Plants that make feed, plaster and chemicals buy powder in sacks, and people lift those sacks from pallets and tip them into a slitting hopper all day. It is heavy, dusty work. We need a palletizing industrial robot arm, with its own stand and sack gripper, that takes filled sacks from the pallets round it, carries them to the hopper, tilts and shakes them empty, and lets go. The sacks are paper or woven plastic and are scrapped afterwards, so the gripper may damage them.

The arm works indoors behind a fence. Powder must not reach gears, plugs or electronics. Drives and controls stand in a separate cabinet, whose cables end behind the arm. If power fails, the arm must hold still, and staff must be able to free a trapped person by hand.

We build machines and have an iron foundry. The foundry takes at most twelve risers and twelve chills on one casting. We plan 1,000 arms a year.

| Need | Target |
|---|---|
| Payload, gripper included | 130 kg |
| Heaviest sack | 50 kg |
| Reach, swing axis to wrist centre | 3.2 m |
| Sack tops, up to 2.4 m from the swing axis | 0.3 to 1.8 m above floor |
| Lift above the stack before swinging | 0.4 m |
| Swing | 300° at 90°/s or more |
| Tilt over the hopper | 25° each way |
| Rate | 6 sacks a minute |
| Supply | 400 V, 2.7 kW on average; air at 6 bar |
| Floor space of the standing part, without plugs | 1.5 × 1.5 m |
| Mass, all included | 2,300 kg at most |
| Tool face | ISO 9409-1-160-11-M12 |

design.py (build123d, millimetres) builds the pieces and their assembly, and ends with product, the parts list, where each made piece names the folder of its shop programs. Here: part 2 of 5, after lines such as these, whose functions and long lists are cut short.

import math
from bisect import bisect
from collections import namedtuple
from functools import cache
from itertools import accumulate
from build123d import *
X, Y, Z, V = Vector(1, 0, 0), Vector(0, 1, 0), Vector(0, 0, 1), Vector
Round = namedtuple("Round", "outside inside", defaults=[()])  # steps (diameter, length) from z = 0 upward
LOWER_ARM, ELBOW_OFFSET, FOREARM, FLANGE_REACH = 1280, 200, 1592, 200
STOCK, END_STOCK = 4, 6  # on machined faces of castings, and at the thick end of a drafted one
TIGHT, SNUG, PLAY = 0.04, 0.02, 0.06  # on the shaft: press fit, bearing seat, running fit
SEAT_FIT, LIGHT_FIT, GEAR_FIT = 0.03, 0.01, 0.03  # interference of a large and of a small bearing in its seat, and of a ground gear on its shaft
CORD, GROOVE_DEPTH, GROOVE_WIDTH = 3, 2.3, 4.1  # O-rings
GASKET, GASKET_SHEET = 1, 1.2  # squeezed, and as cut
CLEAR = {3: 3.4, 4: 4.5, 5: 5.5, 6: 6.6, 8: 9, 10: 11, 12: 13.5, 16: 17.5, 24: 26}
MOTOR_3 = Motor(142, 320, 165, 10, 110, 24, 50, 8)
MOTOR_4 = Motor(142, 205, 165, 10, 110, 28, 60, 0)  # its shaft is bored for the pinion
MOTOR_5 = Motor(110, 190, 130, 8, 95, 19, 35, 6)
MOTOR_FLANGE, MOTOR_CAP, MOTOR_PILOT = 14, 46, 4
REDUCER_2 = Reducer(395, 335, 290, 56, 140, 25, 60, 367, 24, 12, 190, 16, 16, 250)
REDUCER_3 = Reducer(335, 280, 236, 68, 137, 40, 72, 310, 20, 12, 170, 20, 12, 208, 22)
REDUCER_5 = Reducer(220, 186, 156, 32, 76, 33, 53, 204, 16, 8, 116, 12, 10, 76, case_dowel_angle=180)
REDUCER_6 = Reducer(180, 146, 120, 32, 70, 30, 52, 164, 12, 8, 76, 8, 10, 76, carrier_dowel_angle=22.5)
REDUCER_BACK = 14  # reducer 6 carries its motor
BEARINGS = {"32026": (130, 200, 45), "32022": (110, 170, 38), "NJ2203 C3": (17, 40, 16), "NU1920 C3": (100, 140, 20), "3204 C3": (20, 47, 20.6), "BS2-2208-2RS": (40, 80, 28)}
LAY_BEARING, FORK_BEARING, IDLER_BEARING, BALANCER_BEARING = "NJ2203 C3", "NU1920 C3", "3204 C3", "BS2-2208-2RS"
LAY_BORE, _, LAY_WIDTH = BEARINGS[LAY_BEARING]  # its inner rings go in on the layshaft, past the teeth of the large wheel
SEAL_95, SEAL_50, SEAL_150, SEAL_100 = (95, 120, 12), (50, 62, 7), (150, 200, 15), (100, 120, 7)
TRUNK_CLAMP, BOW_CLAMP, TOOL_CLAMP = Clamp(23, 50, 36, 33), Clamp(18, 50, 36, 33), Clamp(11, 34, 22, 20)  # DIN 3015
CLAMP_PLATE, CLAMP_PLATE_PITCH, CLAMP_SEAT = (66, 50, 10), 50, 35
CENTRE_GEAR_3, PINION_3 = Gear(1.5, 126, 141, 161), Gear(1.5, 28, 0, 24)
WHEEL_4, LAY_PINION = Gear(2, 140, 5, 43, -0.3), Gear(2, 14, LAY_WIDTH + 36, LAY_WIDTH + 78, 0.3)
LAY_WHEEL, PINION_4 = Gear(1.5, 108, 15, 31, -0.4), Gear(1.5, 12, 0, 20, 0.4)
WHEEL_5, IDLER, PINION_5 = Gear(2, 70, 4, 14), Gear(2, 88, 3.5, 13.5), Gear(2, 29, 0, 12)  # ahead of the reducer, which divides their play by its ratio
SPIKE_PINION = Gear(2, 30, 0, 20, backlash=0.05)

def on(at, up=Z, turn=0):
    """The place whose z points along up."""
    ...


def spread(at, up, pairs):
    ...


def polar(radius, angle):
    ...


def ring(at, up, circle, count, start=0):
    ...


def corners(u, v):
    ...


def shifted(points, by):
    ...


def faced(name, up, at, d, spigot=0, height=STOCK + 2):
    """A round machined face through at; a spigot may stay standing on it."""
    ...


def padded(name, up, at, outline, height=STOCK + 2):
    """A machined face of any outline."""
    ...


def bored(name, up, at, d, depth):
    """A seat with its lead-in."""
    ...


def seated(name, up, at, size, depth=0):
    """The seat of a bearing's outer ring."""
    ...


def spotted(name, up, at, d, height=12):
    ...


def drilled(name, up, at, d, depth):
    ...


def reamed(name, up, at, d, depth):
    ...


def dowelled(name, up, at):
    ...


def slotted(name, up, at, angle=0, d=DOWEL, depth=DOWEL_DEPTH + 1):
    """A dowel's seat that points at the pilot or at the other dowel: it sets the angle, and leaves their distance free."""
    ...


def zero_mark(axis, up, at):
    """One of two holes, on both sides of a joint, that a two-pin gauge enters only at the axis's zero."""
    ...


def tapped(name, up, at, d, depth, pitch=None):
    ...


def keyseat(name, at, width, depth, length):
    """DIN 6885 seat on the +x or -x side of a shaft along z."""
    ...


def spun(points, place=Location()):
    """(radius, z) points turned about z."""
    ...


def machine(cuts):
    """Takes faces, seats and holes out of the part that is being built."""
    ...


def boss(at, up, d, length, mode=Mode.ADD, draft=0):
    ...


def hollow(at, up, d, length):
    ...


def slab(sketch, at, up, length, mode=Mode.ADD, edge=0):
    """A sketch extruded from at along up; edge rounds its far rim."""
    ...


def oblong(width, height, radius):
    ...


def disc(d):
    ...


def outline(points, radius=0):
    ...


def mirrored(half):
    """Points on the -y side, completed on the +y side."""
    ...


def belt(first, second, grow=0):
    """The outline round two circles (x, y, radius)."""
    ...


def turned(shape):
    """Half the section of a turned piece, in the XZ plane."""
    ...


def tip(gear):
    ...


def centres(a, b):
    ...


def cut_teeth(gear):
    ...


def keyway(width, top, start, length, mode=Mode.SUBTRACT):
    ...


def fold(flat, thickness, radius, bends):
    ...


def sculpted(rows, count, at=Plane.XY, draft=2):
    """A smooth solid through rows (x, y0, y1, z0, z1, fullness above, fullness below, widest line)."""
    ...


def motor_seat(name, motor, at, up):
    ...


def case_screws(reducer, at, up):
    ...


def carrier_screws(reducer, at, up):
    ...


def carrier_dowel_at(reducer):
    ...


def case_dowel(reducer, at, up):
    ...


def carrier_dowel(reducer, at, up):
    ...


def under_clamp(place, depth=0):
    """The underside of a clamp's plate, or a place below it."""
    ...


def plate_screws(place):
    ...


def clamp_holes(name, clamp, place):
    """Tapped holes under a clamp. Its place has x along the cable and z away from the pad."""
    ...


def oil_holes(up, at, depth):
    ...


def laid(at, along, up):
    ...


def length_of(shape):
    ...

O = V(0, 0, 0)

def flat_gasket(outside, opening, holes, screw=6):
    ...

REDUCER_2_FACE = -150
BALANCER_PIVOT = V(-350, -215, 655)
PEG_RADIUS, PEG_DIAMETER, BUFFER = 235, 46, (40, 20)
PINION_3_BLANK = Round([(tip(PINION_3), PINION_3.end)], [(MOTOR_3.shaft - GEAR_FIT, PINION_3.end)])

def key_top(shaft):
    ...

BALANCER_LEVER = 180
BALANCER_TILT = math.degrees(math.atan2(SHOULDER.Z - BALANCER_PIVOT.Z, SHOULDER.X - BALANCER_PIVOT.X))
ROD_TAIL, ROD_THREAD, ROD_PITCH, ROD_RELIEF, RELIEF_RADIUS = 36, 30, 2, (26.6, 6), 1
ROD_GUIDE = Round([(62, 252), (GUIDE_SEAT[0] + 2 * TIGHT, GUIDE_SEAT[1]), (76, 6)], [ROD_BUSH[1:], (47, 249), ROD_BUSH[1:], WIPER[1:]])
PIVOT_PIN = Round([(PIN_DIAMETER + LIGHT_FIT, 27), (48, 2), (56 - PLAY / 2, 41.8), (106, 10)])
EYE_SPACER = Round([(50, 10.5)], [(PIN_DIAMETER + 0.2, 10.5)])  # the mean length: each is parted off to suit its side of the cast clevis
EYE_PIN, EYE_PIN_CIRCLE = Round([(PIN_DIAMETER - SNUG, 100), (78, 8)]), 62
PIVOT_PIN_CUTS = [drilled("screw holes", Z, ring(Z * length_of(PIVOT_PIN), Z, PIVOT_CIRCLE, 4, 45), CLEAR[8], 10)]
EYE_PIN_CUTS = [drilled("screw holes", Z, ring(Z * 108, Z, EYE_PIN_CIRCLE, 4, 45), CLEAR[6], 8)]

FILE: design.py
def make_rod_guide():
    with BuildPart() as guide:
        revolve(turned(ROD_GUIDE))
    return guide.part


def make_eye_spacer():
    with BuildPart() as spacer:
        revolve(turned(EYE_SPACER))
    return spacer.part


def make_pivot_pin():
    with BuildPart() as pin:
        revolve(turned(PIVOT_PIN))
        machine(PIVOT_PIN_CUTS)
    return pin.part


def make_eye_pin():
    with BuildPart() as pin:
        revolve(turned(EYE_PIN))
        machine(EYE_PIN_CUTS)
    return pin.part


# ================================================================ lower arm
ARM_PARTING, ARM_WALL = -225, 13
ARM_ROWS = [  # height, rear, front, outer side, inner side
    (-177, -22, 22, -250, -205), (-168, -60, 60, -268, -176), (-145, -104, 104, -280, -158), (-95, -152, 152, -294, -149),
    (0, -180, 186, -318, -147), (100, -160, 208, -342, -147), (210, -112, 230, -363, -149), (380, -62, 264, -379, -162),
    (700, -84, 238, -391, -178), (1020, -126, 186, -394, -194), (1160, -142, 166, -385, -198), (1280, -150, 152, -368, -198),
    (1355, -130, 130, -352, -198), (1400, -90, 90, -333, -200), (1422, -50, 50, -302, -204), (1430, -18, 18, -255, -213)]
ELBOW, REDUCER_3_FACE, ELBOW_HUB, HUB_PILOT = Z * LOWER_ARM, -212, -194, 6
SHOULDER_WELL, SHOULDER_FLOOR, ELBOW_WELL, ELBOW_FLOOR = 226, -175, 200, -234
EYE_AT = V(-BALANCER_LEVER, BALANCER_PIVOT.Y, 0).rotate(Axis.Y, -BALANCER_TILT)
EYE_FACE, CLEVIS = EYE_AT - Y * 53, 50  # the clevis is left as cast, and clears the rod at the foundry's tolerance
CLEVIS_OUTLINE = [(0, -20), (-250, 90), (-250, -220), (250, -220), (250, 60)]
ARM_CLAMPS = [laid((100, -300, 430), Z, Y), laid((55, -314, 870), Z, Y)]
CLAMP_PLATE_CUTS = [tapped("clamp and link screws", Z, [*ring(Z * CLAMP_PLATE[2], Z, TRUNK_CLAMP.pitch, 2, 90), *ring(Z * CLAMP_PLATE[2], Z, CLAMP_PLATE_PITCH, 2)], 6, CLAMP_PLATE[2])]
PEG_TOP = V(0, -100, PEG_RADIUS)
# Inside the hollow, a flat land carries the elbow's ring of screws, and a pad backs the peg
ELBOW_LAND_AT, ELBOW_LAND = ELBOW + Y * (ELBOW_FLOOR - 2), 245
PEG_PAD_AT, PEG_PAD = PEG_TOP - Y * 78, 70
JACKING_HOLES = [ring(Y * REDUCER_2_FACE, Y, 130, 4), ring(ELBOW + Y * REDUCER_3_FACE, Y, 130, 4)]
CABLE_TUBE_3 = Round([(58 + 2 * TIGHT, 16), (66, 6), (50, 178)], [(44, 200)])
LOWER_ARM_CUTS = [
    faced("peg", Y, PEG_TOP, 56),
    faced("shoulder hub", Y, Y * (REDUCER_2_FACE + HUB_PILOT), 336),
    bored("reducer 2 pilot", Y, Y * (REDUCER_2_FACE + HUB_PILOT), REDUCER_2.carrier, HUB_PILOT),
    faced("elbow hub", Y, ELBOW + Y * ELBOW_HUB, 276),
    bored("reducer 3 pilot", Y, ELBOW + Y * ELBOW_HUB, REDUCER_3.carrier, ELBOW_HUB - REDUCER_3_FACE),
    bored("cable tube collar", Y, ELBOW + Y * REDUCER_3_FACE, 68, 6),
    bored("cable tube seat", Y, ELBOW + Y * (REDUCER_3_FACE - 6), 58, 20),
    drilled("shoulder screws", Y, carrier_screws(REDUCER_2, Y * REDUCER_2_FACE, Y), CLEAR[16], 29),
    drilled("elbow screws", Y, carrier_screws(REDUCER_3, ELBOW + Y * REDUCER_3_FACE, Y), CLEAR[12], 26),
    *[tapped("jacking holes", Y, holes, 8, 29) for holes in JACKING_HOLES],
    carrier_dowel(REDUCER_2, Y * REDUCER_2_FACE, Y), carrier_dowel(REDUCER_3, ELBOW + Y * REDUCER_3_FACE, Y),
    faced("eye lug", -Y, EYE_FACE, 90, height=50),
    bored("eye pin seat", -Y, EYE_FACE, 40, 101),
    spotted("shoulder screw seats", -Y, carrier_screws(REDUCER_2, Y * SHOULDER_FLOOR, Y), 28),
    spotted("elbow screw seats", -Y, carrier_screws(REDUCER_3, ELBOW + Y * ELBOW_FLOOR, Y), 22),
    *[cut for pair in map(plate_screws, ARM_CLAMPS) for cut in (spotted("clamp screw seats", -Y, pair, 14, 24), drilled("clamp screws", -Y, pair, CLEAR[6], CLAMP_SEAT + 1))],
    tapped("eye pin screws", -Y, ring(EYE_FACE, -Y, EYE_PIN_CIRCLE, 4, 45), 6, 15)]
LOWER_ARM_JIG = [zero_mark(2, Z, PEG_TOP + V(0, -14, 22)), zero_mark(3, -X, ELBOW + V(-150, ARM_PARTING - 10, 0))]


@cache
def lower_arm_outside():
    with BuildPart() as arm:
        add(sculpted([(*row, 4, 3.6, ARM_PARTING) for row in ARM_ROWS], 48, Plane.ZX))
        parting = Y * ARM_PARTING
        boss(parting, Y, 332, REDUCER_2_FACE + HUB_PILOT + STOCK - ARM_PARTING, draft=3)
        boss(ELBOW + parting, Y, 272, ELBOW_HUB + STOCK - ARM_PARTING, draft=3)
        boss(PEG_TOP + Y * STOCK, -Y, PEG_DIAMETER - 3, 70, draft=-2)
        for up, length in ((Y, 68), (-Y, 47)):
            boss((EYE_AT.X, ARM_PARTING, EYE_AT.Z), up, 88, length, draft=2)
    return arm.part


def screw_wells():
    with BuildPart() as wells:
        boss(Y * (SHOULDER_FLOOR - 3), -Y, SHOULDER_WELL + 8, 220, draft=1.5)
        boss(ELBOW_LAND_AT, -Y, ELBOW_WELL + 8, 200, draft=1.5)
    return wells.part


@cache
def lower_arm_room():
    """The hollow, the two screw wells and the clevis for the balancer's eye and the harness."""
    with BuildPart() as room:
        rows = [(z, x0 + ARM_WALL, x1 - ARM_WALL, y0 + ARM_WALL, y1 - ARM_WALL) for z, x0, x1, y0, y1 in ARM_ROWS[7:10]]
        rows = [(70, -100, 130, -296, -184), (210, -86, 213, -350, -162), *rows, (1130, -120, 150, -364, -226), (1228, -98, 108, -346, -230)]
        add(sculpted([(*row, 4, 3.6, -238) for row in rows], 20, Plane.ZX))
        boss(ELBOW_LAND_AT, Y, ELBOW_LAND, 20, Mode.SUBTRACT, draft=-60)
        boss(PEG_PAD_AT, Y, PEG_PAD, 26, Mode.SUBTRACT, draft=-60)
        for place in ARM_CLAMPS:
            slab(oblong(36, 72, 10), under_clamp(place).position, -Y, 70, Mode.SUBTRACT)
        add(screw_wells())
        slab(outline(CLEVIS_OUTLINE, 10), Y * (EYE_AT.Y + CLEVIS / 2), -Y, CLEVIS)
    return room.part


@cache
def lower_arm_casting():
    with BuildPart() as arm:
        add(lower_arm_outside())
        add(lower_arm_room(), mode=Mode.SUBTRACT)
    return arm.part


def make_lower_arm():
    with BuildPart() as arm:
        add(lower_arm_casting())
        machine(LOWER_ARM_CUTS + LOWER_ARM_JIG)
    return arm.part


def make_clamp_plate():
    with BuildPart() as plate:
        extrude(oblong(*CLAMP_PLATE[:2], 0), CLAMP_PLATE[2])
        machine(CLAMP_PLATE_CUTS)
    return plate.part


def make_cable_tube_3():
    with BuildPart() as tube:
        revolve(turned(CABLE_TUBE_3))
    return tube.part


def make_pinion_3():
    with BuildPart() as pinion:
        revolve(turned(PINION_3_BLANK))
        keyway(MOTOR_3.key, key_top(MOTOR_3.shaft), 0, PINION_3.end)
        cut_teeth(PINION_3)
    return pinion.part


# ================================================================ elbow housing and axis 4
def roll(x, y=0, z=0):
    """A point of the elbow housing, measured from axis 4."""
    return V(x, y, ELBOW_OFFSET + z)


LAY_Y = centres(WHEEL_4, LAY_PINION)
MOTOR_4_Y = LAY_Y + centres(LAY_WHEEL, PINION_4)
CASE_NOSE = 229
GEAR_CASE = ((0, 0, 174), (CASE_NOSE, 0, 106))
CASE_REAR, CASE_FLOOR, CASE_FRONT, CASE_RIM = -245, -165, -138, 24
BARREL, BARREL_FRONT, FRONT_BEARING = 240, 225, 160
MOTOR_4_AT = roll(-135, MOTOR_4_Y)
MOTOR_3_ANGLE = 100  # beside the axis, which the harness takes
MOTOR_3_AT = spread(Y * -16, Y, [polar(centres(CENTRE_GEAR_3, PINION_3), MOTOR_3_ANGLE)])[0]
CASE_3_AT, ROOM_3_FLOOR, DRUM_3, DRUM_3_SIDE = Y * (REDUCER_3_FACE + REDUCER_3.flange_to), Y * -45, 352, -22
BUFFER_3_AT, BUFFER_3 = spread(Y * -205, -Y, [polar(232, 42)])[0], (34, 50, 50)  # a sleeve on a peg: bore, outside, length
PEG_3_END = BUFFER_3_AT - Y * BUFFER_3[2]
ELBOW_CLAMP, BOW_CLAMP_AT = laid((10, 160, 0), Y, -X), laid(roll(-195, CASE_NOSE + 90, -90), -X, Y - Z)
OIL_3 = [V(95, DRUM_3_SIDE - 2, 30), V(88, DRUM_3_SIDE - 2, -95)]
GEAR_COVER_SCREWS = mirrored([polar(162, -160), polar(162, -120), polar(162, -80), (105, -137), (185, -112), (262, -88), (317, -33)])
GEAR_COVER_DOWELS = [polar(162, 180), (CASE_NOSE + 94, 0)]
GEAR_COVER, GEAR_COVER_SEAT, RING_CIRCLE, RING_SHEET, RING_SLEEVE = 42, 14, 176, 8, 9
RING_SCREWS = ring(Z * GEAR_COVER, Z, RING_CIRCLE, 4, 20)
END_FLOAT = 0.3  # of the layshaft
OIL_4 = [V(120, way * 72, GEAR_COVER - 4) for way in (1, -1)]
DRAIN_4 = roll(-205, 0, -188)
GAUGE_PAD, GAUGE_COVER, GAUGE_SCREWS = roll(180, 0, BARREL / 2 + 4), (30, 56, 3), [(0, -20), (0, 20)]
ELBOW_HOUSING_CUTS = [
    padded("cover face", -X, roll(CASE_REAR), belt(*GEAR_CASE, 3)),
    faced("rear bearing boss", -X, roll(CASE_FLOOR), 206), seated("rear bearing seat", -X, roll(CASE_FLOOR), "32022"),
    faced("layshaft boss", -X, roll(CASE_FLOOR, LAY_Y), 76), seated("layshaft bearing seat", -X, roll(CASE_FLOOR, LAY_Y), LAY_BEARING),
    spotted("relief for the inner ring", -X, roll(CASE_FLOOR + LAY_WIDTH + 2, LAY_Y), 33, 2),
    tapped("cover screws", -X, spread(roll(CASE_REAR), -X, GEAR_COVER_SCREWS), 8, 19),
    reamed("cover dowels", -X, spread(roll(CASE_REAR), -X, GEAR_COVER_DOWELS), 8, 13),
    faced("barrel end", X, roll(BARREL_FRONT), BARREL + 6),
    seated("front bearing seat", X, roll(BARREL_FRONT), "32026", BARREL_FRONT - FRONT_BEARING),
    padded("motor 4 face", X, MOTOR_4_AT, oblong(150, 150, 22)), *motor_seat("motor 4", MOTOR_4, MOTOR_4_AT, X),
    faced("reducer 3 face", -Y, CASE_3_AT, 346, height=36), bored("reducer 3 pilot", -Y, CASE_3_AT, REDUCER_3.body, 30),
    faced("seal boss", -Y, ROOM_3_FLOOR, 90), bored("seal seat", -Y, ROOM_3_FLOOR, *SEAL_50[1:]),
    tapped("reducer 3 screws", -Y, case_screws(REDUCER_3, CASE_3_AT, Y), 12, 23), case_dowel(REDUCER_3, CASE_3_AT, -Y),
    faced("end of the peg", -Y, PEG_3_END, 50), faced("peg", -Y, BUFFER_3_AT, BUFFER_3[0] + 41, BUFFER_3[0] + 1, BUFFER_3[2] + 1),
    padded("motor 3 face", Y, MOTOR_3_AT, oblong(146, 146, 20)), *motor_seat("motor 3", MOTOR_3, MOTOR_3_AT, Y),
    spotted("oil plug seats", Y, OIL_3, 24), oil_holes(Y, OIL_3, 22)]
ELBOW_HOUSING_JIG = [clamp_holes("trunk clamp", TRUNK_CLAMP, ELBOW_CLAMP), clamp_holes("bow clamp", BOW_CLAMP, BOW_CLAMP_AT), oil_holes(-Z, DRAIN_4, 40),
                     zero_mark(3, -X, CASE_3_AT + V(-DRUM_3 / 2, 16, 0)), zero_mark(4, Z, GAUGE_PAD), tapped("gauge cover", Z, spread(GAUGE_PAD, Z, GAUGE_SCREWS), 4, 9)]
GEAR_COVER_JIG = [drilled("screw holes", -Z, [(u, v, -STOCK) for u, v in GEAR_COVER_SCREWS], CLEAR[8], GEAR_COVER + STOCK)]
GEAR_COVER_CUTS = [
    faced("ring seat", Z, Z * GEAR_COVER, 204), spotted("screw seats", Z, [(u, v, GEAR_COVER_SEAT) for u, v in GEAR_COVER_SCREWS], 15, 28),
    spotted("oil plug seats", Z, OIL_4, 24), oil_holes(Z, OIL_4, 14), tapped("ring screws", Z, RING_SCREWS, 6, 14),
    padded("joint face", -Z, O, belt(*GEAR_CASE, 3)), faced("layshaft boss", -Z, X * LAY_Y, 84), faced("seal boss", -Z, O, 160),
    bored("seal seat", -Z, O, SEAL_95[1], 26),
    seated("layshaft bearing seat", -Z, X * LAY_Y, LAY_BEARING, LAY_WIDTH - GASKET + END_FLOAT),
    slotted("cover", -Z, GEAR_COVER_DOWELS[0], depth=10), reamed("dowel", -Z, GEAR_COVER_DOWELS[1], 8, 10)]

SPINDLE_REAR, SPINDLE_FRONT, COLLAR, COLLAR_CIRCLE = -284, 250, 226, 204
SPINDLE = Round([(95, 50), (100, 23), (96, 5), (105 + 2 * GEAR_FIT, 41), (110 + SNUG, 42), (118, 283), (130 + TIGHT, 45), (150, 23), (COLLAR, 22), (150 - PLAY, 5)], [(76, 539)])
SPINDLE_KEYS = [keyseat("key seat", (side * 52.5, 0, 98), 20, 7.5, 40) for side in (1, -1)]
TAB_SLOT, TAB_WASHER = keyseat("slot for the tab washer", (50, 0, 58), 14, 4, 36), 1.75  # DIN 5406 MB20
# The ring is ground to measure for the bearings' preload, so that the nut is drawn up hard
PRELOAD_RING = Round([(122, 4)], [(110.2, 4)])
LAY_KEY = keyseat("key seat", (11, 0, LAY_WIDTH + 18), 6, 3.5, 28)
SPINDLE_CUTS = [tapped("forearm screws", Z, ring(Z * (SPINDLE_FRONT - SPINDLE_REAR), Z, COLLAR_CIRCLE, 12, 15), 10, 22)]
SPINDLE_SLOT = slotted("forearm", Z, (COLLAR_CIRCLE / 2, 0, SPINDLE_FRONT - SPINDLE_REAR))
WHEEL_4_BLANK = Round([(128, WHEEL_4.start), (tip(WHEEL_4), WHEEL_4.end - WHEEL_4.start), (128, 4)], [(105, WHEEL_4.end + 4)])
LAYSHAFT = Round([(LAY_BORE + SNUG, LAY_WIDTH), (22 + GEAR_FIT, 36), (tip(LAY_PINION), 42), (24, 2), (LAY_BORE + SNUG, LAY_WIDTH - 1)])
LAY_WHEEL_BLANK = Round([(30, 3), (40, 12), (tip(LAY_WHEEL), 16), (40, 5)], [(22, 36)])
PINION_4_STUB, PINION_4_REACH = 18, 37
PINION_4_BLANK = Round([(tip(PINION_4), PINION_4.end), (15, PINION_4_REACH - PINION_4.end - 4), (24, 4), (PINION_4_STUB + GEAR_FIT, 28)])
WHEEL_4_KEYWAY, LAY_KEYWAY = 57.4, 13.8  # DIN 6885, from the axis


def barrel_room():
    with BuildPart() as room:
        boss(roll(-112), X, BARREL - 30, 256)
        hollow(Y * -150, Y, REDUCER_3.body + 36, 122)
        boss(roll(-112), X, 126, 256)
        boss(roll(-180), X, BEARINGS["32022"][1] - 14, 80)
        boss(roll(130), X, BEARINGS["32026"][1] - 14, 110)
    return room.part

@cache
def elbow_housing_casting():
    with BuildPart() as housing:
        slab(belt(*GEAR_CASE), roll(CASE_REAR - STOCK), X, CASE_FRONT - CASE_REAR + STOCK, edge=26)
        add(spun([(0, -150), (BARREL / 2, -150), (BARREL / 2, 185), (COLLAR / 2 + 1, BARREL_FRONT + STOCK), (0, BARREL_FRONT + STOCK)], on(roll(0), X, 90)))
        fillet(housing.edges().filter_by(GeomType.CIRCLE).filter_by(lambda e: abs(e.radius - BARREL / 2) < 0.1), 18)
        slab(disc(DRUM_3), CASE_3_AT + Y * 2, Y, DRUM_3_SIDE - CASE_3_AT.Y - 2, edge=22)
        boss(CASE_3_AT - Y * STOCK, Y, 340, 10)
        slab(outline([(-150, 20), (160, 20), (205, 150), (185, 215), (-150, 215)], 20), Y * -30, -Y, 96, edge=16)  # web from drum to barrel
        boss(PEG_3_END - Y * STOCK, Y, 43, 150, draft=-4)
        slab(oblong(144, 144, 20), MOTOR_3_AT + Y * STOCK, -Y, 50, edge=10)
        slab(oblong(144, 144, 20), MOTOR_4_AT + X * STOCK, -X, 30)
        slab(oblong(26, 160, 8), (ELBOW_CLAMP.position.X + TRUNK_CLAMP.height / 2 + 13, -30, 42), Y, 126)  # rib for the trunk's clamp
        slab(oblong(24, 46, 3), (ELBOW_CLAMP.position.X + TRUNK_CLAMP.height / 2 + 12, ELBOW_CLAMP.position.Y + 16, 0), -Y, 90)
        slab(oblong(*GAUGE_COVER[:2], 5), GAUGE_PAD, -Z, 12)
        boss(DRAIN_4, Z, 32, 20)
        extrude(BOW_CLAMP_AT * Pos(0, 0, -BOW_CLAMP.height / 2) * oblong(44, 60, 8), -20)
        # gear rooms
        slab(belt(*GEAR_CASE, -CASE_RIM), roll(CASE_REAR - 10), X, CASE_FLOOR - CASE_REAR + 11, Mode.SUBTRACT, edge=5)
        boss(roll(CASE_FLOOR - STOCK), X, 200, 10)
        boss(roll(CASE_FLOOR - STOCK, LAY_Y), X, 70, 10)
        add(barrel_room(), mode=Mode.SUBTRACT)
        hollow(MOTOR_4_AT + X * 10, -X, 44, 50)
        hollow(CASE_3_AT - Y * 10, Y, REDUCER_3.body - 2 * STOCK, 50)
        hollow(ROOM_3_FLOOR + Y, -Y, REDUCER_3.body + 6, 68)
        boss(ROOM_3_FLOOR - Y * STOCK, Y, 84, 10)
        hollow(Y * -60, Y, 54, 45)
        hollow(MOTOR_3_AT + Y * 10, -Y, 52, 50)
    return housing.part


def make_elbow_housing():
    with BuildPart() as housing:
        add(elbow_housing_casting())
        machine(ELBOW_HOUSING_CUTS + ELBOW_HOUSING_JIG)
    return housing.part


def dished(circles, grow, start, end, edge, draft=3):
    """A drafted pan round two circles, from z = start to its rounded rim at end."""
    lean = (end - start) * math.tan(math.radians(draft))
    solid = Solid.make_loft([(Pos(0, 0, start) * belt(*circles, grow)).wire(), (Pos(0, 0, end) * belt(*circles, grow - lean)).wire()], ruled=True)
    return solid.fillet(edge, solid.faces().sort_by(Axis.Z)[-1].edges())


def gear_cover_outside():
    with BuildPart() as cover:
        add(dished(GEAR_CASE, 0, -STOCK, GEAR_COVER - 2, 24))
        boss(Z * 30, Z, 200, GEAR_COVER + STOCK - 30, draft=5)
    return cover.part


@cache
def gear_cover_casting():
    with BuildPart() as cover:
        add(gear_cover_outside())
        add(dished(GEAR_CASE, -CASE_RIM, -STOCK - 1, 26, 12), mode=Mode.SUBTRACT)
        boss(Z * 28, -Z, 152, 28 + STOCK, draft=3)
        boss(ring(Z * 28, Z, RING_CIRCLE, 4, 20), -Z, 18, 9, draft=5)
        boss((LAY_Y, 0, 28), -Z, 70, 28 + STOCK, draft=3)
        boss((LAY_Y, 0, -STOCK), Z, 35, 30, Mode.SUBTRACT, draft=3)
        boss(Z * -STOCK, Z, 108, 60, Mode.SUBTRACT, draft=3)
    return cover.part


def make_gear_cover():
    with BuildPart() as cover:
        add(gear_cover_casting())
        machine(GEAR_COVER_CUTS + GEAR_COVER_JIG)
    return cover.part


def make_gear_gasket():
    return flat_gasket(belt(*GEAR_CASE), belt(*GEAR_CASE, -CASE_RIM), GEAR_COVER_SCREWS + GEAR_COVER_DOWELS, 8)


def make_gauge_cover():
    with BuildPart() as cover:
        extrude(oblong(*GAUGE_COVER[:2], 5), GAUGE_COVER[2])
        with Locations(GAUGE_SCREWS):
            Hole(CLEAR[4] / 2)
    return cover.part


def make_cable_ring():
    with BuildPart() as guide:
        with BuildSketch():
            Circle(88)
            with PolarLocations(RING_CIRCLE / 2, 4, 20):
                Circle(12)
                Circle(RING_SLEEVE / 2 + 0.1, mode=Mode.SUBTRACT)
            Circle(50, mode=Mode.SUBTRACT)
        extrude(amount=RING_SHEET)
    return guide.part


def spindle_outside():
    """As cast, with its stock."""
    return spun([(0, -5), (35, -5), (51, -2), (51, 46), (56, 70), (56, 112), (58, 116), (58, 152), (62, 158), (62, 434), (68, 441), (68, 484), (78, 487),
                 (78, 506), (COLLAR / 2 + 3, 510), (COLLAR / 2 + 3, 536), (78, 540), (78, 541), (35, 545), (0, 545)])


def make_spindle():
    with BuildPart() as spindle:
        revolve(turned(SPINDLE))
        machine([*SPINDLE_KEYS, TAB_SLOT, SPINDLE_SLOT, *SPINDLE_CUTS])
    return spindle.part


def make_preload_ring():
    with BuildPart() as spacer:
        revolve(turned(PRELOAD_RING))
    return spacer.part


def make_wheel_4():
    with BuildPart() as wheel:
        revolve(turned(WHEEL_4_BLANK))
        slab(oblong(2 * WHEEL_4_KEYWAY, SPINDLE_KEYS[0].d, 0), O, Z, length_of(WHEEL_4_BLANK), Mode.SUBTRACT)
        cut_teeth(WHEEL_4)
    return wheel.part


def make_layshaft():
    with BuildPart() as shaft:
        revolve(turned(LAYSHAFT))
        machine([LAY_KEY])
        cut_teeth(LAY_PINION)
    return shaft.part


def make_lay_wheel():
    with BuildPart() as wheel:
        revolve(turned(LAY_WHEEL_BLANK))
        keyway(LAY_KEY.d, LAY_KEYWAY, 0, 36)
        cut_teeth(LAY_WHEEL)
    return wheel.part


def make_pinion_4():
    with BuildPart() as pinion:
        revolve(turned(PINION_4_BLANK))
        cut_teeth(PINION_4)
    return pinion.part


# ================================================================ forearm
WRIST_REAR = -545
FOREARM_FRONT, COLLAR_THICK, WRIST_PILOT = FOREARM + WRIST_REAR, 22, 168
FOREARM_NECK, REAR_CORE, FRONT_CORE = 82, 142, 144  # radius at the flanges, and the bores there
FOREARM_CLAMP = laid((860, 0, 0), X, Z)
FOREARM_CLAMP_CUTS = [spotted("clamp screw seats", -Z, plate_screws(FOREARM_CLAMP), 12, 16), drilled("clamp screws", -Z, plate_screws(FOREARM_CLAMP), CLEAR[6], CLAMP_SEAT + 1)]
FOREARM_DOWELS = [(V(x, COLLAR_CIRCLE / 2, 0), up) for x, up in ((SPINDLE_FRONT, -X), (FOREARM_FRONT, X))]
FOREARM_SCREWS = [(ring(X * x, X, COLLAR_CIRCLE, 12, 15), up) for x, up in ((SPINDLE_FRONT + COLLAR_THICK, X), (FOREARM_FRONT - COLLAR_THICK, -X))]
FOREARM_CUTS = [
    faced("rear flange", -X, X * SPINDLE_FRONT, COLLAR + 6), bored("spindle pilot", -X, X * SPINDLE_FRONT, 150, 7),
    faced("front flange", X, X * FOREARM_FRONT, COLLAR + 6, WRIST_PILOT - PLAY, 12), faced("spigot", X, X * (FOREARM_FRONT + 5), WRIST_PILOT + 6),
    *[faced("screw seat", up, X * points[0].X, COLLAR + 6, 180) for points, up in FOREARM_SCREWS]]
FOREARM_JIG = [*[drilled("screw holes", -up, shifted(points, up * -COLLAR_THICK), CLEAR[10], COLLAR_THICK + 1) for points, up in FOREARM_SCREWS],
               *[dowelled("flange", up, at) for at, up in FOREARM_DOWELS], zero_mark(4, Z, (SPINDLE_FRONT + COLLAR_THICK / 2, 0, COLLAR / 2))]


def forearm_outside():
    rear, front, r = SPINDLE_FRONT + COLLAR_THICK, FOREARM_FRONT - COLLAR_THICK, COLLAR / 2
    with BuildPart() as tube:
        with BuildSketch():
            with BuildLine():
                Polyline((rear + STOCK, FOREARM_NECK), (rear + 1.6, r), (SPINDLE_FRONT - 2, r), (SPINDLE_FRONT - END_STOCK, REAR_CORE / 2), (SPINDLE_FRONT - END_STOCK, 0),
                         (FOREARM_FRONT + 5 + END_STOCK, 0), (FOREARM_FRONT + 5 + END_STOCK, FRONT_CORE / 2), (FOREARM_FRONT + 8, 88), (FOREARM_FRONT + 5, 88), (FOREARM_FRONT + 2, r),
                         (front - 1.6, r), (front - STOCK, FOREARM_NECK))
                Spline((rear + STOCK, FOREARM_NECK), (520, 80), (800, 76), (940, 78), (front - STOCK, FOREARM_NECK))
            make_face()
        revolve(axis=Axis.X)
    return tube.part


def forearm_room():
    with BuildPart() as room:
        revolve(outline([(150, 0), (1150, 0), (1150, FRONT_CORE / 2), (1025, FRONT_CORE / 2), (930, 69), (800, 67), (300, 72), (270, REAR_CORE / 2), (150, REAR_CORE / 2)]), Axis.X)
        slab(oblong(72, 22, 10), under_clamp(FOREARM_CLAMP).position, -Z, 60, Mode.SUBTRACT)
    return room.part


@cache
def forearm_casting():
    with BuildPart() as tube:
        add(forearm_outside())
        add(forearm_room(), mode=Mode.SUBTRACT)
    return tube.part


def make_forearm():
    with BuildPart() as tube:
        add(forearm_casting())
        machine(FOREARM_CUTS + FOREARM_JIG + FOREARM_CLAMP_CUTS)
    return tube.part


# ================================================================ wrist
CHEEK = ((0, 0, 124), (-325, 0, 102))
FORK_HALF, CHEEK_FLOOR, CHEEK_FACE, CHEEK_RIM, WRIST_COVER, WRIST_COVER_SEAT = 93, 121, 150, 16, 32, 22
FORK_ROOT, TILT_HALF, WRIST_NECK = -170, 90, 214
WRIST_ROWS = [(-500, 104, 104, 2), (-460, 112, 108, 2), (-410, 134, 117, 2.3), (-330, 143, 125, 2.5), (-240, 143, 124, 2.5), (-150, 140, 116, 2.5)]  # x, half width, half height, fullness
WRIST_ROOM = [(-500, 84, 84, 2), (-460, 97, 94, 2), (-410, 105, 103, 2.6), (-330, 106, 112, 3), (-240, 106, 110, 3), (-208, 98, 90, 3)]
WRIST_TIE = V(-320, 113, 0)
TIE_BRIDGE = [(-25, 0), (-25, -72), (-13, -72), (-13, -8), (13, -8), (13, -72), (25, -72), (25, 0)]
NECK_SCREWS = [V(x, 0, 112) for x in (-498, -462)]  # they stop the holes for the lifting eyes
# The right cheek holds the reducer, whose bearings locate the tilt housing, and the gears from the motor
REDUCER_5_FACE, GEARS_5_SIDE = -83, -171
CASE_5_AT = Y * (REDUCER_5_FACE - REDUCER_5.flange_from)
IDLER_AT, IDLER_SEAT = V(-centres(WHEEL_5, IDLER), -149, 0), (18, 26)
MOTOR_5_AT = V(IDLER_AT.X - centres(IDLER, PINION_5), -126, 0)
MOTOR_SPIGOT, MOTOR_PLATE_RING, MOTOR_PLATE_CIRCLE = (152, 10), 147, 166
MOTOR_PLATE = Round([(MOTOR_SPIGOT[0] - PLAY, 3), (MOTOR_SPIGOT[0] - 2 * GROOVE_DEPTH, GROOVE_WIDTH), (MOTOR_SPIGOT[0] - PLAY, MOTOR_SPIGOT[1] - 3 - GROOVE_WIDTH), (180, 12)],
                    [(MOTOR_5.pilot, MOTOR_PILOT + 1), (66, 17)])
MOTOR_PLATE_SEAT = MOTOR_5_AT - Y * MOTOR_SPIGOT[1]
MOTOR_PLATE_CUTS = [drilled("screw holes", Z, ring(Z * length_of(MOTOR_PLATE), Z, MOTOR_PLATE_CIRCLE, 6, 30), CLEAR[6], 12),
                    tapped("motor screws", -Z, ring(O, Z, MOTOR_5.circle, 4, 45), MOTOR_5.screw, length_of(MOTOR_PLATE))]
WRIST_COVER_SCREWS = mirrored([polar(117, -25), polar(117, -75), (-90, -110), (-200, -103), (-335, -94), (-408, -44)])
OIL_5 = [V(x, y, WRIST_COVER - 1) for x, y in ((-335, 45), (-335, -45))]
INPUT_5 = (19, 6)  # the reducer's input shaft and its key
WHEEL_5_BLANK = Round([(40, WHEEL_5.start), (tip(WHEEL_5), WHEEL_5.end - WHEEL_5.start)], [(INPUT_5[0] - GEAR_FIT, WHEEL_5.end)])
IDLER_BORE, IDLER_RING, IDLER_WIDTH = BEARINGS[IDLER_BEARING]
# The bearing lies between a shoulder and a circlip, DIN 472 47 x 1.75
IDLER_HUB, IDLER_SHOULDER, CIRCLIP_GROOVE, CIRCLIP_THICK = (60, 12), 1.5, (49.5, 1.85), 1.75
IDLER_DEPTH = IDLER.end + IDLER_HUB[1]
IDLER_BLANK = Round([(IDLER_HUB[0], IDLER.start), (tip(IDLER), IDLER.end - IDLER.start), IDLER_HUB, (52, IDLER_SHOULDER)], [(IDLER_RING - LIGHT_FIT, IDLER_DEPTH), (42, IDLER_SHOULDER)])
CIRCLIP_AT = Z * (IDLER_DEPTH - IDLER_WIDTH - CIRCLIP_GROOVE[1])
IDLER_CUTS, WHEEL_5_CUTS = ([drilled("lightening holes", Z, ring(Z * gear.end, Z, circle, count), 24, gear.end - gear.start)] for gear, circle, count in ((IDLER, 122, 10), (WHEEL_5, 88, 8)))
IDLER_PIN = Round([(27, 3), (IDLER_BORE + LIGHT_FIT, IDLER_WIDTH), (IDLER_SEAT[0] + TIGHT, IDLER_SEAT[1])])
PINION_5_BLANK = Round([(tip(PINION_5), PINION_5.end), (36, 22)], [(MOTOR_5.shaft - GEAR_FIT, PINION_5.end + 22)])
# The left cheek's roller bearing floats along the axis; the trunnion's rim keeps its grease in
TRUNNION, TRUNNION_CIRCLE = Round([(64 - PLAY, 5), (100 + SNUG, 31), (112, 1), (144, 5)], [(56, 42)]), 82
CHEEK_FACES = [(up * CHEEK_FACE, up) for up in (-Y, Y)]
WRIST_HOUSING_CUTS = [
    faced("flange", -X, X * WRIST_REAR, COLLAR + 6), bored("forearm pilot", -X, X * WRIST_REAR, WRIST_PILOT, 7),
    tapped("forearm screws", -X, ring(X * WRIST_REAR, X, COLLAR_CIRCLE, 12, 15), 10, 22), slotted("forearm", -X, (WRIST_REAR, COLLAR_CIRCLE / 2, 0)),
    *[cut for at, up in CHEEK_FACES for cut in (padded("cover face", up, at, belt(*CHEEK, 3)), tapped("cover screws", up, spread(at, up, WRIST_COVER_SCREWS), 6, 14))],
    faced("bearing boss", Y, Y * CHEEK_FLOOR, 170), seated("bearing seat", Y, Y * CHEEK_FLOOR, FORK_BEARING), bored("seal seat", Y, Y * (CHEEK_FLOOR - 20), SEAL_100[1], 9),
    faced("reducer 5 face", -Y, CASE_5_AT, REDUCER_5.flange + 2, height=39), bored("reducer 5 pilot", -Y, CASE_5_AT, REDUCER_5.body, 24),
    tapped("reducer 5 screws", -Y, case_screws(REDUCER_5, CASE_5_AT, Y), 8, 17), case_dowel(REDUCER_5, CASE_5_AT, -Y),
    faced("idler boss", -Y, IDLER_AT, 36), reamed("idler pin seat", -Y, IDLER_AT, IDLER_SEAT[0], IDLER_SEAT[1] + 2),
    faced("motor plate face", -Y, MOTOR_PLATE_SEAT, 182, height=19), bored("motor plate pilot", -Y, MOTOR_PLATE_SEAT, MOTOR_SPIGOT[0], 20),
    tapped("motor plate screws", -Y, ring(MOTOR_PLATE_SEAT, Y, MOTOR_PLATE_CIRCLE, 6, 30), 6, 15)]
WRIST_HOUSING_JIG = [zero_mark(5, Z, (0, -104, CHEEK[0][2])), tapped("lifting eyes", Z, NECK_SCREWS, 10, 30)]
WRIST_COVER_JIG = [drilled("screw holes", -Z, [(u, v, -STOCK) for u, v in WRIST_COVER_SCREWS], CLEAR[6], WRIST_COVER + STOCK)]
WRIST_COVER_CUTS = [spotted("screw seats", Z, [(u, v, WRIST_COVER_SEAT) for u, v in WRIST_COVER_SCREWS], 13, 12),
                    spotted("oil plug seats", Z, OIL_5, 24), oil_holes(Z, OIL_5, 10), padded("joint face", -Z, O, belt(*CHEEK, 3))]


@cache
def wrist_housing_casting():
    with BuildPart() as wrist:
        add(sculpted([(x, -w, w, -h, h, n, n, 0) for x, w, h, n in WRIST_ROWS], 14, draft=0))
        slab(disc(COLLAR), X * (WRIST_REAR - STOCK), X, 36, edge=3)
        slab(disc(WRIST_NECK), X * WRIST_REAR, X, 52, edge=2)
        boss(NECK_SCREWS, -Z, 24, 12)
        slab(belt(*CHEEK), Y * -(CHEEK_FACE + STOCK), Y, 2 * (CHEEK_FACE + STOCK))
        gap = outline([(150, -140), (150, 140), (FORK_ROOT - 52, 140), (FORK_ROOT, 55), (FORK_ROOT, -55), (FORK_ROOT - 52, -140)], 12)
        slab(gap, Y * -FORK_HALF, Y, 2 * FORK_HALF, Mode.SUBTRACT)
        # rooms for motor, gears and cables
        hollow(X * -560, X, 160, 100)
        add(sculpted([(x, -w, w, -h, h, n, n, 0) for x, w, h, n in WRIST_ROOM], 12, draft=0), mode=Mode.SUBTRACT)
        slab(oblong(128, 124, 24), X * (FORK_ROOT - 14), -X, 60, Mode.SUBTRACT)
        for at, up in CHEEK_FACES:
            slab(belt(*CHEEK, -CHEEK_RIM), at + up * 10, -up, CHEEK_FACE - CHEEK_FLOOR + 13, Mode.SUBTRACT, edge=3)
            slab(belt((0, 0, 103), (-92, 0, 96)), at, -up, CHEEK_FACE - FORK_HALF - 12, Mode.SUBTRACT, edge=5)
        boss(Y * (CHEEK_FLOOR + STOCK), -Y, 164, 24)
        hollow(Y * 80, Y, SEAL_100[1] - 2 * STOCK, 60)
        boss(CASE_5_AT - Y * STOCK, Y, REDUCER_5.flange + 4, 20)
        hollow(Y * -80, -Y, REDUCER_5.body - 2 * STOCK, 60)
        boss(IDLER_AT - Y * STOCK, Y, 28, 12)
        boss(IDLER_AT + Y * 4, Y, 36, 42, draft=-4)
        boss(MOTOR_PLATE_SEAT - Y * STOCK, Y, 180, 26)
        hollow(MOTOR_PLATE_SEAT - Y * 10, Y, MOTOR_SPIGOT[0] - 2 * STOCK, 40)
        hollow(MOTOR_PLATE_SEAT + Y * 19, Y, MOTOR_SPIGOT[0] + 2, 30)
        slab(oblong(190, 130, 40), (-305, 60, 0), Y, 70, Mode.SUBTRACT)
        slab(outline(TIE_BRIDGE, 3), WRIST_TIE + V(0, 4, -8.5), -Y, 8)
    return wrist.part


def make_wrist_housing():
    with BuildPart() as wrist:
        add(wrist_housing_casting())
        machine(WRIST_HOUSING_CUTS + WRIST_HOUSING_JIG)
    return wrist.part


def wrist_cover_outside():
    return dished(CHEEK, 0, -STOCK, WRIST_COVER, 20)


@cache
def wrist_cover_casting():
    with BuildPart() as cover:
        add(wrist_cover_outside())
        add(dished(CHEEK, -CHEEK_RIM, -STOCK - 1, WRIST_COVER - 6, 8), mode=Mode.SUBTRACT)
        boss(OIL_5, -Z, 30, 10, draft=5)
    return cover.part


def make_wrist_cover():
    with BuildPart() as cover:
        add(wrist_cover_casting())
        machine(WRIST_COVER_CUTS + WRIST_COVER_JIG)
    return cover.part


def make_wrist_gasket():
    return flat_gasket(belt(*CHEEK), belt(*CHEEK, -CHEEK_RIM), WRIST_COVER_SCREWS)


def make_wheel_5():
    with BuildPart() as wheel:
        revolve(turned(WHEEL_5_BLANK))
        keyway(INPUT_5[1], key_top(INPUT_5[0]), 0, WHEEL_5.end)
        machine(WHEEL_5_CUTS)
        cut_teeth(WHEEL_5)
    return wheel.part


def make_trunnion():
    with BuildPart() as trunnion:
        revolve(turned(TRUNNION))
        machine(TRUNNION_CUTS)
    return trunnion.part


def make_idler():
    with BuildPart() as idler:
        revolve(turned(IDLER_BLANK))
        hollow(CIRCLIP_AT, Z, *CIRCLIP_GROOVE)
        machine(IDLER_CUTS)
        cut_teeth(IDLER)
    return idler.part


def make_idler_pin():
    with BuildPart() as pin:
        revolve(turned(IDLER_PIN))
    return pin.part


def make_pinion_5():
    with BuildPart() as pinion:
        revolve(turned(PINION_5_BLANK))
        keyway(MOTOR_5.key, key_top(MOTOR_5.shaft), 0, length_of(PINION_5_BLANK))
        cut_teeth(PINION_5)
    return pinion.part


def make_motor_plate():
    with BuildPart() as plate:
        revolve(turned(MOTOR_PLATE))
        machine(MOTOR_PLATE_CUTS)
    return plate.part


# The tilt housing's x is axis 6
REDUCER_6_FACE = 170
CASE_6_AT = X * (REDUCER_6_FACE - REDUCER_6.flange_to)
MOTOR_6_AT = X * (REDUCER_6_FACE - REDUCER_6.length - REDUCER_BACK)
SWIVEL, SWIVEL_ARM = 36, V(92, 0, 104)
TILT_CLAMP = laid((56, 62, 98), X, Z)
TILT_HUB, TILT_HUB_AT = 170, Y * (REDUCER_5_FACE - HUB_PILOT)
TOOL_CIRCLE, TOOL_PILOT = 160, 100  # ISO 9409-1-160-11-M12
TOOL_FLANGE = Round([(140, 7), (200, 28)], [(REDUCER_6.carrier, 5), (30, 11), (96, 11), (TOOL_PILOT, 8)])
TRUNNION_CUTS = [drilled("screw holes", Z, ring(Z * 42, Z, TRUNNION_CIRCLE, 6), CLEAR[8], 37)]
TOOL_FLANGE_SLOT = slotted("carrier", Z, carrier_dowel_at(REDUCER_6).rotate(Axis.X, 180) + Z * 16, -REDUCER_6.carrier_dowel_angle)
TOOL_FLANGE_CUTS = [drilled("carrier screws", Z, carrier_screws(REDUCER_6, Z * 16, Z), CLEAR[10], 11),
                    tapped("tool screws", Z, ring(Z * 35, Z, TOOL_CIRCLE, 12)[1:], 12, 28), reamed("tool dowel", Z, (TOOL_CIRCLE / 2, 0, 35), 12, 14),
                    zero_mark(6, -Y, (0, -100, 21))]
TILT_HOUSING_CUTS = [
    faced("reducer 6 face", X, CASE_6_AT, 190), bored("reducer 6 pilot", X, CASE_6_AT, REDUCER_6.body, 36),
    tapped("reducer 6 screws", X, case_screws(REDUCER_6, CASE_6_AT, X), 8, 17), case_dowel(REDUCER_6, CASE_6_AT, X),
    faced("hub", -Y, TILT_HUB_AT, TILT_HUB + 4), bored("reducer 5 pilot", -Y, TILT_HUB_AT, REDUCER_5.carrier, HUB_PILOT),
    tapped("carrier screws", -Y, carrier_screws(REDUCER_5, Y * REDUCER_5_FACE, Y), 10, 18), carrier_dowel(REDUCER_5, Y * REDUCER_5_FACE, -Y),
    faced("trunnion face", Y, Y * TILT_HALF, 118),
    bored("trunnion pilot", Y, Y * TILT_HALF, 64, 6), tapped("trunnion screws", Y, ring(Y * TILT_HALF, Y, TRUNNION_CIRCLE, 6), 8, 17)]
TILT_HOUSING_JIG = [tapped("swivel arm", Z, SWIVEL_ARM, 8, 15), clamp_holes("clamp", TOOL_CLAMP, TILT_CLAMP),
                    zero_mark(5, Z, (0, REDUCER_5_FACE + 7, TILT_HUB / 2)), zero_mark(6, -Z, CASE_6_AT + V(-18, 0, -91))]


@cache
def tilt_housing_casting():
    with BuildPart() as tilt:
        slab(disc(182), CASE_6_AT + X * STOCK, -X, 56, edge=14)
        cheeks = Solid.extrude(belt((0, 0, 66), (34, 0, 72)).face(), Z * 170)
        add(cheeks.fillet(8, cheeks.edges().filter_by(Plane.XY)).moved(on(Y * -85, Y)))
        boss(O, Y, 112, TILT_HALF + STOCK)
        slab(disc(TILT_HUB), TILT_HUB_AT - Y * STOCK, Y, 26, edge=3)
        slab(oblong(34, 34, 6), SWIVEL_ARM, -Z, 30)
        slab(oblong(34, 38, 6), TILT_CLAMP.position - Z * TOOL_CLAMP.height / 2, -Z, 34)
        slab(oblong(110, 110, 16), X * -80, X, 210, Mode.SUBTRACT)
        slab(oblong(110, 160, 0), X * -80, X, 58, Mode.SUBTRACT)
        hollow(CASE_6_AT + X * 10, -X, REDUCER_6.body - 2 * STOCK, 42)
        hollow(Y * 40, Y, 56, 60)
        slab(oblong(20, 30, 5), (0, 60, 12), Z, 90, Mode.SUBTRACT)  # way of the tool lines
    return tilt.part


def make_tilt_housing():
    with BuildPart() as tilt:
        add(tilt_housing_casting())
        machine(TILT_HOUSING_CUTS + TILT_HOUSING_JIG)
    return tilt.part


def make_tool_flange():
    with BuildPart() as flange:
        revolve(turned(TOOL_FLANGE))
        machine([TOOL_FLANGE_SLOT, *TOOL_FLANGE_CUTS])
    return flange.part


# ================================================================ gripper: z = 0 is its top
HEAD_PLATE, TIER_PLATE, DECK_PLATE = (280, 210, 12), (380, 230, 10), (620, 310, 10)
ROUND_POST, SQUARE_POST = (30, 120), (35, 200)
ROUND_POSTS, SQUARE_POSTS = corners(115, 85), corners(165, 90)
TIER_Z = -HEAD_PLATE[2] - ROUND_POST[1] - TIER_PLATE[2]
DECK_Z = TIER_Z - SQUARE_POST[1] - DECK_PLATE[2]
END_PLATE, SOLE_SHEET = (DECK_PLATE[1], 128, 15), 6
END_X, SOLE_Z = (DECK_PLATE[0] - END_PLATE[2]) / 2, DECK_Z - END_PLATE[1]
END_SCREWS = corners(END_X, 140)
SOLE_NOTCH, SOLE_WINDOW = (22, 118), (54, 80)  # width, and where it ends
SPINE, SPINE_SCREWS = (2 * END_X - END_PLATE[2], 15, 35), [(x, 0) for x in range(-240, 241, 160)]  # it backs the sole from end to end
BRACKET_SHEET, BRACKET_BENDS = 6, [(110, -50), (275, 50)]
BRACKET_AT = V(95, 0, -HEAD_PLATE[2] - BRACKET_SHEET)
BRACKET_SCREWS, CAMERA_X, CAMERA = [(25, -40), (25, 40)], 450, (130, 60, 34)
# Two cylinders and racks turn two shafts with curved spikes
SHAFT_Y, SHAFT_Z, SHAFT_DIAMETER = 70, SOLE_Z + 35, 25
SPIKE_WIRE, SPIKE_RADIUS, SPIKE_KNEE, SPIKE_SWEEP, SPIKE_POINT = 10, 95, 20, 70, 4.6
SPIKES_X, RACK_X = range(-260, 161, 140), 75
STROKE, STROKE_OUT = 50, 32
CYLINDER, CYLINDER_FRONT, CYLINDER_Z = (54, 95), -8, SHAFT_Z + 42
RACK, RACK_GUIDE = (20, 22, 26 * math.pi), (30, 60)
RACK_PITCH_Z = SHAFT_Z + SPIKE_PINION.module * SPIKE_PINION.teeth / 2
RACK_BACK = RACK_PITCH_Z - SPIKE_PINION.module + RACK[1]
CYLINDER_BLOCK, GUIDE_HEIGHT = DECK_Z - CYLINDER_Z - CYLINDER[0] / 2, DECK_Z - RACK_BACK - 0.2
CYLINDER_MIDDLE = CYLINDER_FRONT - CYLINDER[1] / 2
CYLINDER_SCREWS, GUIDE_SCREWS = corners(20, 35), [(0, -18), (0, 18)]
VALVE, VALVE_SCREWS = (64, 110, 60), [(0, -47), (0, 47)]
SHAFT_FLOAT, BUSH_COLLAR = 1, 3
SHAFT_SPAN = SPINE[0] - 2 * BUSH_COLLAR - SHAFT_FLOAT
SPIKE_SHAFT = Round([(20 - PLAY, 18), (SHAFT_DIAMETER - PLAY, SHAFT_SPAN), (20 - PLAY, 18)])
SHAFT_START = -SHAFT_SPAN / 2 - 18
SHAFT_BUSH = Round([(25 + TIGHT, END_PLATE[2]), (32, BUSH_COLLAR)], [(20 + TIGHT, END_PLATE[2] + BUSH_COLLAR)])
SPIKE_PINION_BLANK = Round([(tip(SPIKE_PINION), SPIKE_PINION.end), (42, 18)], [(SHAFT_DIAMETER, 38)])
CROSS_PIN = 29
SPIKE_SHAFT_CUTS = [reamed("spike holes", X, [(SHAFT_DIAMETER / 2, 0, x - SHAFT_START) for x in SPIKES_X], SPIKE_WIRE, SHAFT_DIAMETER),
                    tapped("set screws", -Y, [(0, -SHAFT_DIAMETER / 2, x - SHAFT_START) for x in SPIKES_X], 6, 10),
                    reamed("cross pin", X, (SHAFT_DIAMETER / 2, 0, RACK_X - 10 + CROSS_PIN - SHAFT_START), 6, SHAFT_DIAMETER)]
SPIKE_PINION_CUTS = [reamed("cross pin", X, (21, 0, CROSS_PIN), 6, 42)]
HEAD_PLATE_CUTS = [tapped("bracket screws", Z, [(BRACKET_AT.X + x, y, HEAD_PLATE[2]) for x, y in BRACKET_SCREWS], 8, HEAD_PLATE[2]),
                   reamed("swivel dowel", Z, (0, TOOL_CIRCLE / 2, HEAD_PLATE[2]), 12, HEAD_PLATE[2])]
END_PLATE_CUTS = [reamed("bush seats", Z, [(way * SHAFT_Y, SHAFT_Z - SOLE_Z, END_PLATE[2]) for way in (1, -1)], 25, END_PLATE[2]),
                  drilled("spine screw", Z, (0, SPINE[2] / 2, END_PLATE[2]), CLEAR[6], END_PLATE[2]),
                  *[tapped("edge screws", up, [(way * END_SCREWS[0][1], y, END_PLATE[2] / 2) for way in (1, -1)], 6, 18) for up, y in ((Y, END_PLATE[1]), (-Y, 0))]]
SPINE_CUTS = [tapped("sole screws", -Z, SPINE_SCREWS, 6, 14), *[tapped("end screw", up, up * SPINE[0] / 2 + Z * SPINE[2] / 2, 6, 18) for up in (X, -X)]]
ROUND_POST_CUTS, SQUARE_POST_CUTS = ([tapped("end screw", Z, Z * length, 10, 24), tapped("end screw", -Z, O, 10, 24)] for _, length in (ROUND_POST, SQUARE_POST))
CYLINDER_BLOCK_CUTS = [drilled("screw holes", Z, [(x, y, CYLINDER_BLOCK) for x, y in CYLINDER_SCREWS], CLEAR[6], CYLINDER_BLOCK)]
RACK_GUIDE_CUTS = [tapped("screw holes", Z, [(x, y, GUIDE_HEIGHT) for x, y in GUIDE_SCREWS], 6, 20)]
RACK_CUTS = [tapped("rod thread", -Z, (0, RACK_BACK - RACK[1] / 2 - CYLINDER_Z, 0), 8, 18)]


def both_sides(points, x, y):
    """Points about (x, y), and the same half a turn round the gripper's axis."""
    return [(way * (x + u), way * (y + v)) for way in (1, -1) for u, v in points]


def make_head_plate():
    with BuildPart() as plate:
        extrude(oblong(*HEAD_PLATE[:2], 15), HEAD_PLATE[2])
        Hole(TOOL_PILOT / 2 + 0.2)
        with PolarLocations(TOOL_CIRCLE / 2, 6):
            Hole(CLEAR[12] / 2)
        with Locations(ROUND_POSTS):
            Hole(CLEAR[10] / 2)
        machine(HEAD_PLATE_CUTS)
    return plate.part


def make_tier_plate():
    with BuildPart() as plate:
        with BuildSketch():
            RectangleRounded(*TIER_PLATE[:2], 12)
            with GridLocations(160, 0, 2, 1):
                RectangleRounded(125, 120, 15, mode=Mode.SUBTRACT)
        extrude(amount=TIER_PLATE[2])
        with Locations(ROUND_POSTS + SQUARE_POSTS):
            Hole(CLEAR[10] / 2)
    return plate.part


def make_deck_plate():
    length, width, thickness = DECK_PLATE
    with BuildPart() as plate:
        with BuildSketch():
            add(outline(mirrored([(-length / 2 - 4, -width / 2), (-275, -width / 2), (-195, -118), (195, -118), (275, -width / 2), (length / 2 + 4, -width / 2)]), 6))
            with GridLocations(480, 0, 2, 1):
                RectangleRounded(85, 200, 15, mode=Mode.SUBTRACT)
            with GridLocations(296, 0, 2, 1):
                RectangleRounded(70, 120, 15, mode=Mode.SUBTRACT)
        extrude(amount=thickness)
        with Locations(SQUARE_POSTS):
            Hole(CLEAR[10] / 2)
        machine(DECK_PLATE_CUTS)
    return plate.part

DECK_SCREWS = both_sides(CYLINDER_SCREWS, RACK_X, CYLINDER_MIDDLE), both_sides(GUIDE_SCREWS, RACK_X, SHAFT_Y) + END_SCREWS
DECK_PLATE_CUTS = [drilled("screw holes", Z, [(x, y, DECK_PLATE[2]) for x, y in DECK_SCREWS[0] + DECK_SCREWS[1]], CLEAR[6], DECK_PLATE[2]),
                   tapped("valve screws", Z, [(x, y, DECK_PLATE[2]) for x, y in VALVE_SCREWS], 5, DECK_PLATE[2])]


def make_end_plate():
    width, height, thickness = END_PLATE
    with BuildPart() as plate:
        with BuildSketch():
            Rectangle(width, height, align=(Align.CENTER, Align.MIN))
            add(outline([(-125, 28), (-104, 28), (-92, 66), (92, 66), (104, 28), (125, 28), (125, 108), (-125, 108)], 8), mode=Mode.SUBTRACT)
        extrude(amount=thickness)
        machine(END_PLATE_CUTS)
    return plate.part


def make_sole_plate():
    length, width, _ = DECK_PLATE
    with BuildPart() as plate:
        with BuildSketch():
            RectangleRounded(length + 8, width, 6)
            with Locations(both_sides([(x, 0) for x in SPIKES_X], 0, width / 2)):
                SlotOverall(width - 2 * SOLE_NOTCH[1], SOLE_NOTCH[0], rotation=90, mode=Mode.SUBTRACT)
            with GridLocations(SOLE_WINDOW[0] + 16, SOLE_WINDOW[1] + 36, 8, 2):
                RectangleRounded(*SOLE_WINDOW, 12, mode=Mode.SUBTRACT)
        extrude(amount=SOLE_SHEET)
        with Locations(END_SCREWS + SPINE_SCREWS):
            Hole(CLEAR[6] / 2)
    return plate.part


def make_spine():
    with BuildPart() as spine:
        extrude(oblong(*SPINE[:2], 0), SPINE[2])
        machine(SPINE_CUTS)
    return spine.part


def make_round_post():
    with BuildPart() as post:
        extrude(disc(ROUND_POST[0]), ROUND_POST[1])
        machine(ROUND_POST_CUTS)
    return post.part


def make_square_post():
    with BuildPart() as post:
        extrude(oblong(SQUARE_POST[0], SQUARE_POST[0], 0), SQUARE_POST[1])
        machine(SQUARE_POST_CUTS)
    return post.part


def camera_bracket_flat():
    with BuildSketch() as flat:
        add(outline(mirrored([(0, -66), (330, -66), (390, -38), (520, -38)]), 8))
        with Locations(BRACKET_SCREWS):
            Circle(CLEAR[8] / 2, mode=Mode.SUBTRACT)
        with Locations((CAMERA_X - 40, 0), (CAMERA_X + 40, 0)):
            Circle(CLEAR[5] / 2, mode=Mode.SUBTRACT)
    return flat.sketch


def make_camera_bracket():
    with BuildPart() as bracket:
        fold(camera_bracket_flat(), BRACKET_SHEET, BRACKET_SHEET, BRACKET_BENDS)
    return bracket.part


def make_spike_shaft():
    with BuildPart() as shaft:
        revolve(turned(SPIKE_SHAFT))
        machine(SPIKE_SHAFT_CUTS)
    return shaft.part


SPIKE_TAIL = -18
SPIKE_STRAIGHT = math.sqrt((SPIKE_RADIUS - SPIKE_KNEE) ** 2 - SPIKE_KNEE ** 2)
SPIKE_BEND = 90 + math.degrees(math.atan2(SPIKE_KNEE, SPIKE_STRAIGHT))
SPIKE_END = 12


def make_spike():
    """A leg through the shaft, then an arc about the shaft, pointed at the end."""
    with BuildPart() as spike:
        with BuildLine() as path:
            leg = Line((SPIKE_TAIL, 0), (SPIKE_STRAIGHT, 0))
            knee = JernArc(leg @ 1, leg % 1, SPIKE_KNEE, SPIKE_BEND)
            arc = JernArc(knee @ 1, knee % 1, SPIKE_RADIUS, SPIKE_SWEEP)
            Line(arc @ 1, arc @ 1 + (arc % 1) * SPIKE_END)
        sweep(Plane.YZ.offset(SPIKE_TAIL) * disc(SPIKE_WIRE), path.wire())
        chamfer(spike.faces().filter_by(GeomType.PLANE).edges(), SPIKE_POINT)
    return spike.part


def make_spike_pinion():
    with BuildPart() as pinion:
        revolve(turned(SPIKE_PINION_BLANK))
        machine(SPIKE_PINION_CUTS)
        cut_teeth(SPIKE_PINION)
    return pinion.part


def make_shaft_bush():
    with BuildPart() as bush:
        revolve(turned(SHAFT_BUSH))
    return bush.part


def make_rack():
    """Along z, with its teeth toward +y."""
    m, slope = SPIKE_PINION.module, math.tan(math.radians(20))
    line, half = RACK[1] / 2 - m, m * (math.pi / 2 + SPIKE_PINION.backlash) / 2
    with BuildPart() as rack:
        extrude(oblong(*RACK[:2], 0), RACK[2])
        with BuildSketch(Plane.YZ):
            with Locations([(line, (k + 0.5) * math.pi * m) for k in range(13)]):
                Polygon(*mirrored([(-1.25 * m, 1.25 * m * slope - half), (1.5 * m, -1.5 * m * slope - half)]), align=None)
        extrude(amount=RACK[0], both=True, mode=Mode.SUBTRACT)
        machine(RACK_CUTS)
    return rack.part


def make_rack_guide():
    with BuildPart() as guide:
        extrude(oblong(*RACK_GUIDE, 0), GUIDE_HEIGHT)
        machine(RACK_GUIDE_CUTS)
    return guide.part


def make_cylinder_block():
    with BuildPart() as block:
        extrude(oblong(*CYLINDER, 0), CYLINDER_BLOCK)
        machine(CYLINDER_BLOCK_CUTS)
    return block.part


# ================================================================ bought parts
@cache
def make_screw(name):
    standard, size = name.split()
    d, length = map(int, size[1:].split("x"))
    head, point = {3: 5.5, 4: 7, 5: 8.5, 6: 10, 8: 13, 10: 16, 12: 18, 16: 24, 24: 36}[d] / 2, min(0.6, 0.12 * d)
    top = {"ISO4762": [(head, 0), (head, 0.9 * d), (0.88 * head, d), (0, d)], "ISO4026": [(0, 0)], "ISO4017": [(0, 0)],
           "ISO7380": [(0.875 * d, 0), (0.875 * d, 0.08 * d), (0.79 * d, 0.22 * d), (0.4 * d, 0.55 * d), (0, 0.55 * d)]}[standard]
    with BuildPart() as screw:
        add(spun([(0, -length), (d / 2 - point, -length), (d / 2, point - length), (d / 2, 0), *top]))
        if standard == "ISO4017":
            slab(hexagon(2 * head), O, Z, 0.625 * d)
        else:
            slab(hexagon(d * (0.8 if standard == "ISO4762" else 0.55)), Z * top[-1][1], -Z, 0.4 * d, Mode.SUBTRACT)
    return screw.part


def hexagon(flats):
    return outline([polar(flats / math.sqrt(3), a) for a in range(0, 360, 60)])


def make_ring(bore, outside, width):
    with BuildPart() as part:
        add(spun([(bore / 2, 0), (outside / 2, 0), (outside / 2, width), (bore / 2, width)]))
    return part.part


def make_race(seat, race, width, taper):
    """One ring of a bearing; its raceway widens by taper toward +z."""
    with BuildPart() as part:
        add(spun([(seat / 2, 0), ((race - taper) / 2, 0), ((race + taper) / 2, width), (seat / 2, width)]))
    return part.part


def make_dowel(d, length):
    r, lead = d / 2, d / 10
    with BuildPart() as dowel:
        add(spun([(0, 0), (r - lead, 0), (r, lead), (r, length - lead), (r - lead, length), (0, length)]))
    return dowel.part


def make_nut():
    with BuildPart() as nut:
        extrude(hexagon(46), 24)
        slab(disc(44), O, Z, 32, edge=2.5)
        Hole(ROD_THREAD / 2)
    return nut.part


def make_tab_washer():
    """One tab lies in the spindle's slot, and one is bent into a slot of the nut."""
    with BuildPart() as washer:
        with BuildSketch():
            Circle(60)
            with PolarLocations(65, 16, 360 / 17, 360 * 16 / 17):
                Rectangle(12, 9)
            Circle(50.1, mode=Mode.SUBTRACT)
            add([Pos(51.5, 0) * oblong(10, 12, 0), Pos(60, 0) * oblong(6, 9, 0)])
        extrude(amount=TAB_WASHER)
        slab(oblong(TAB_WASHER, 9, 0), X * (63 - TAB_WASHER / 2), Z, 10)
    return washer.part
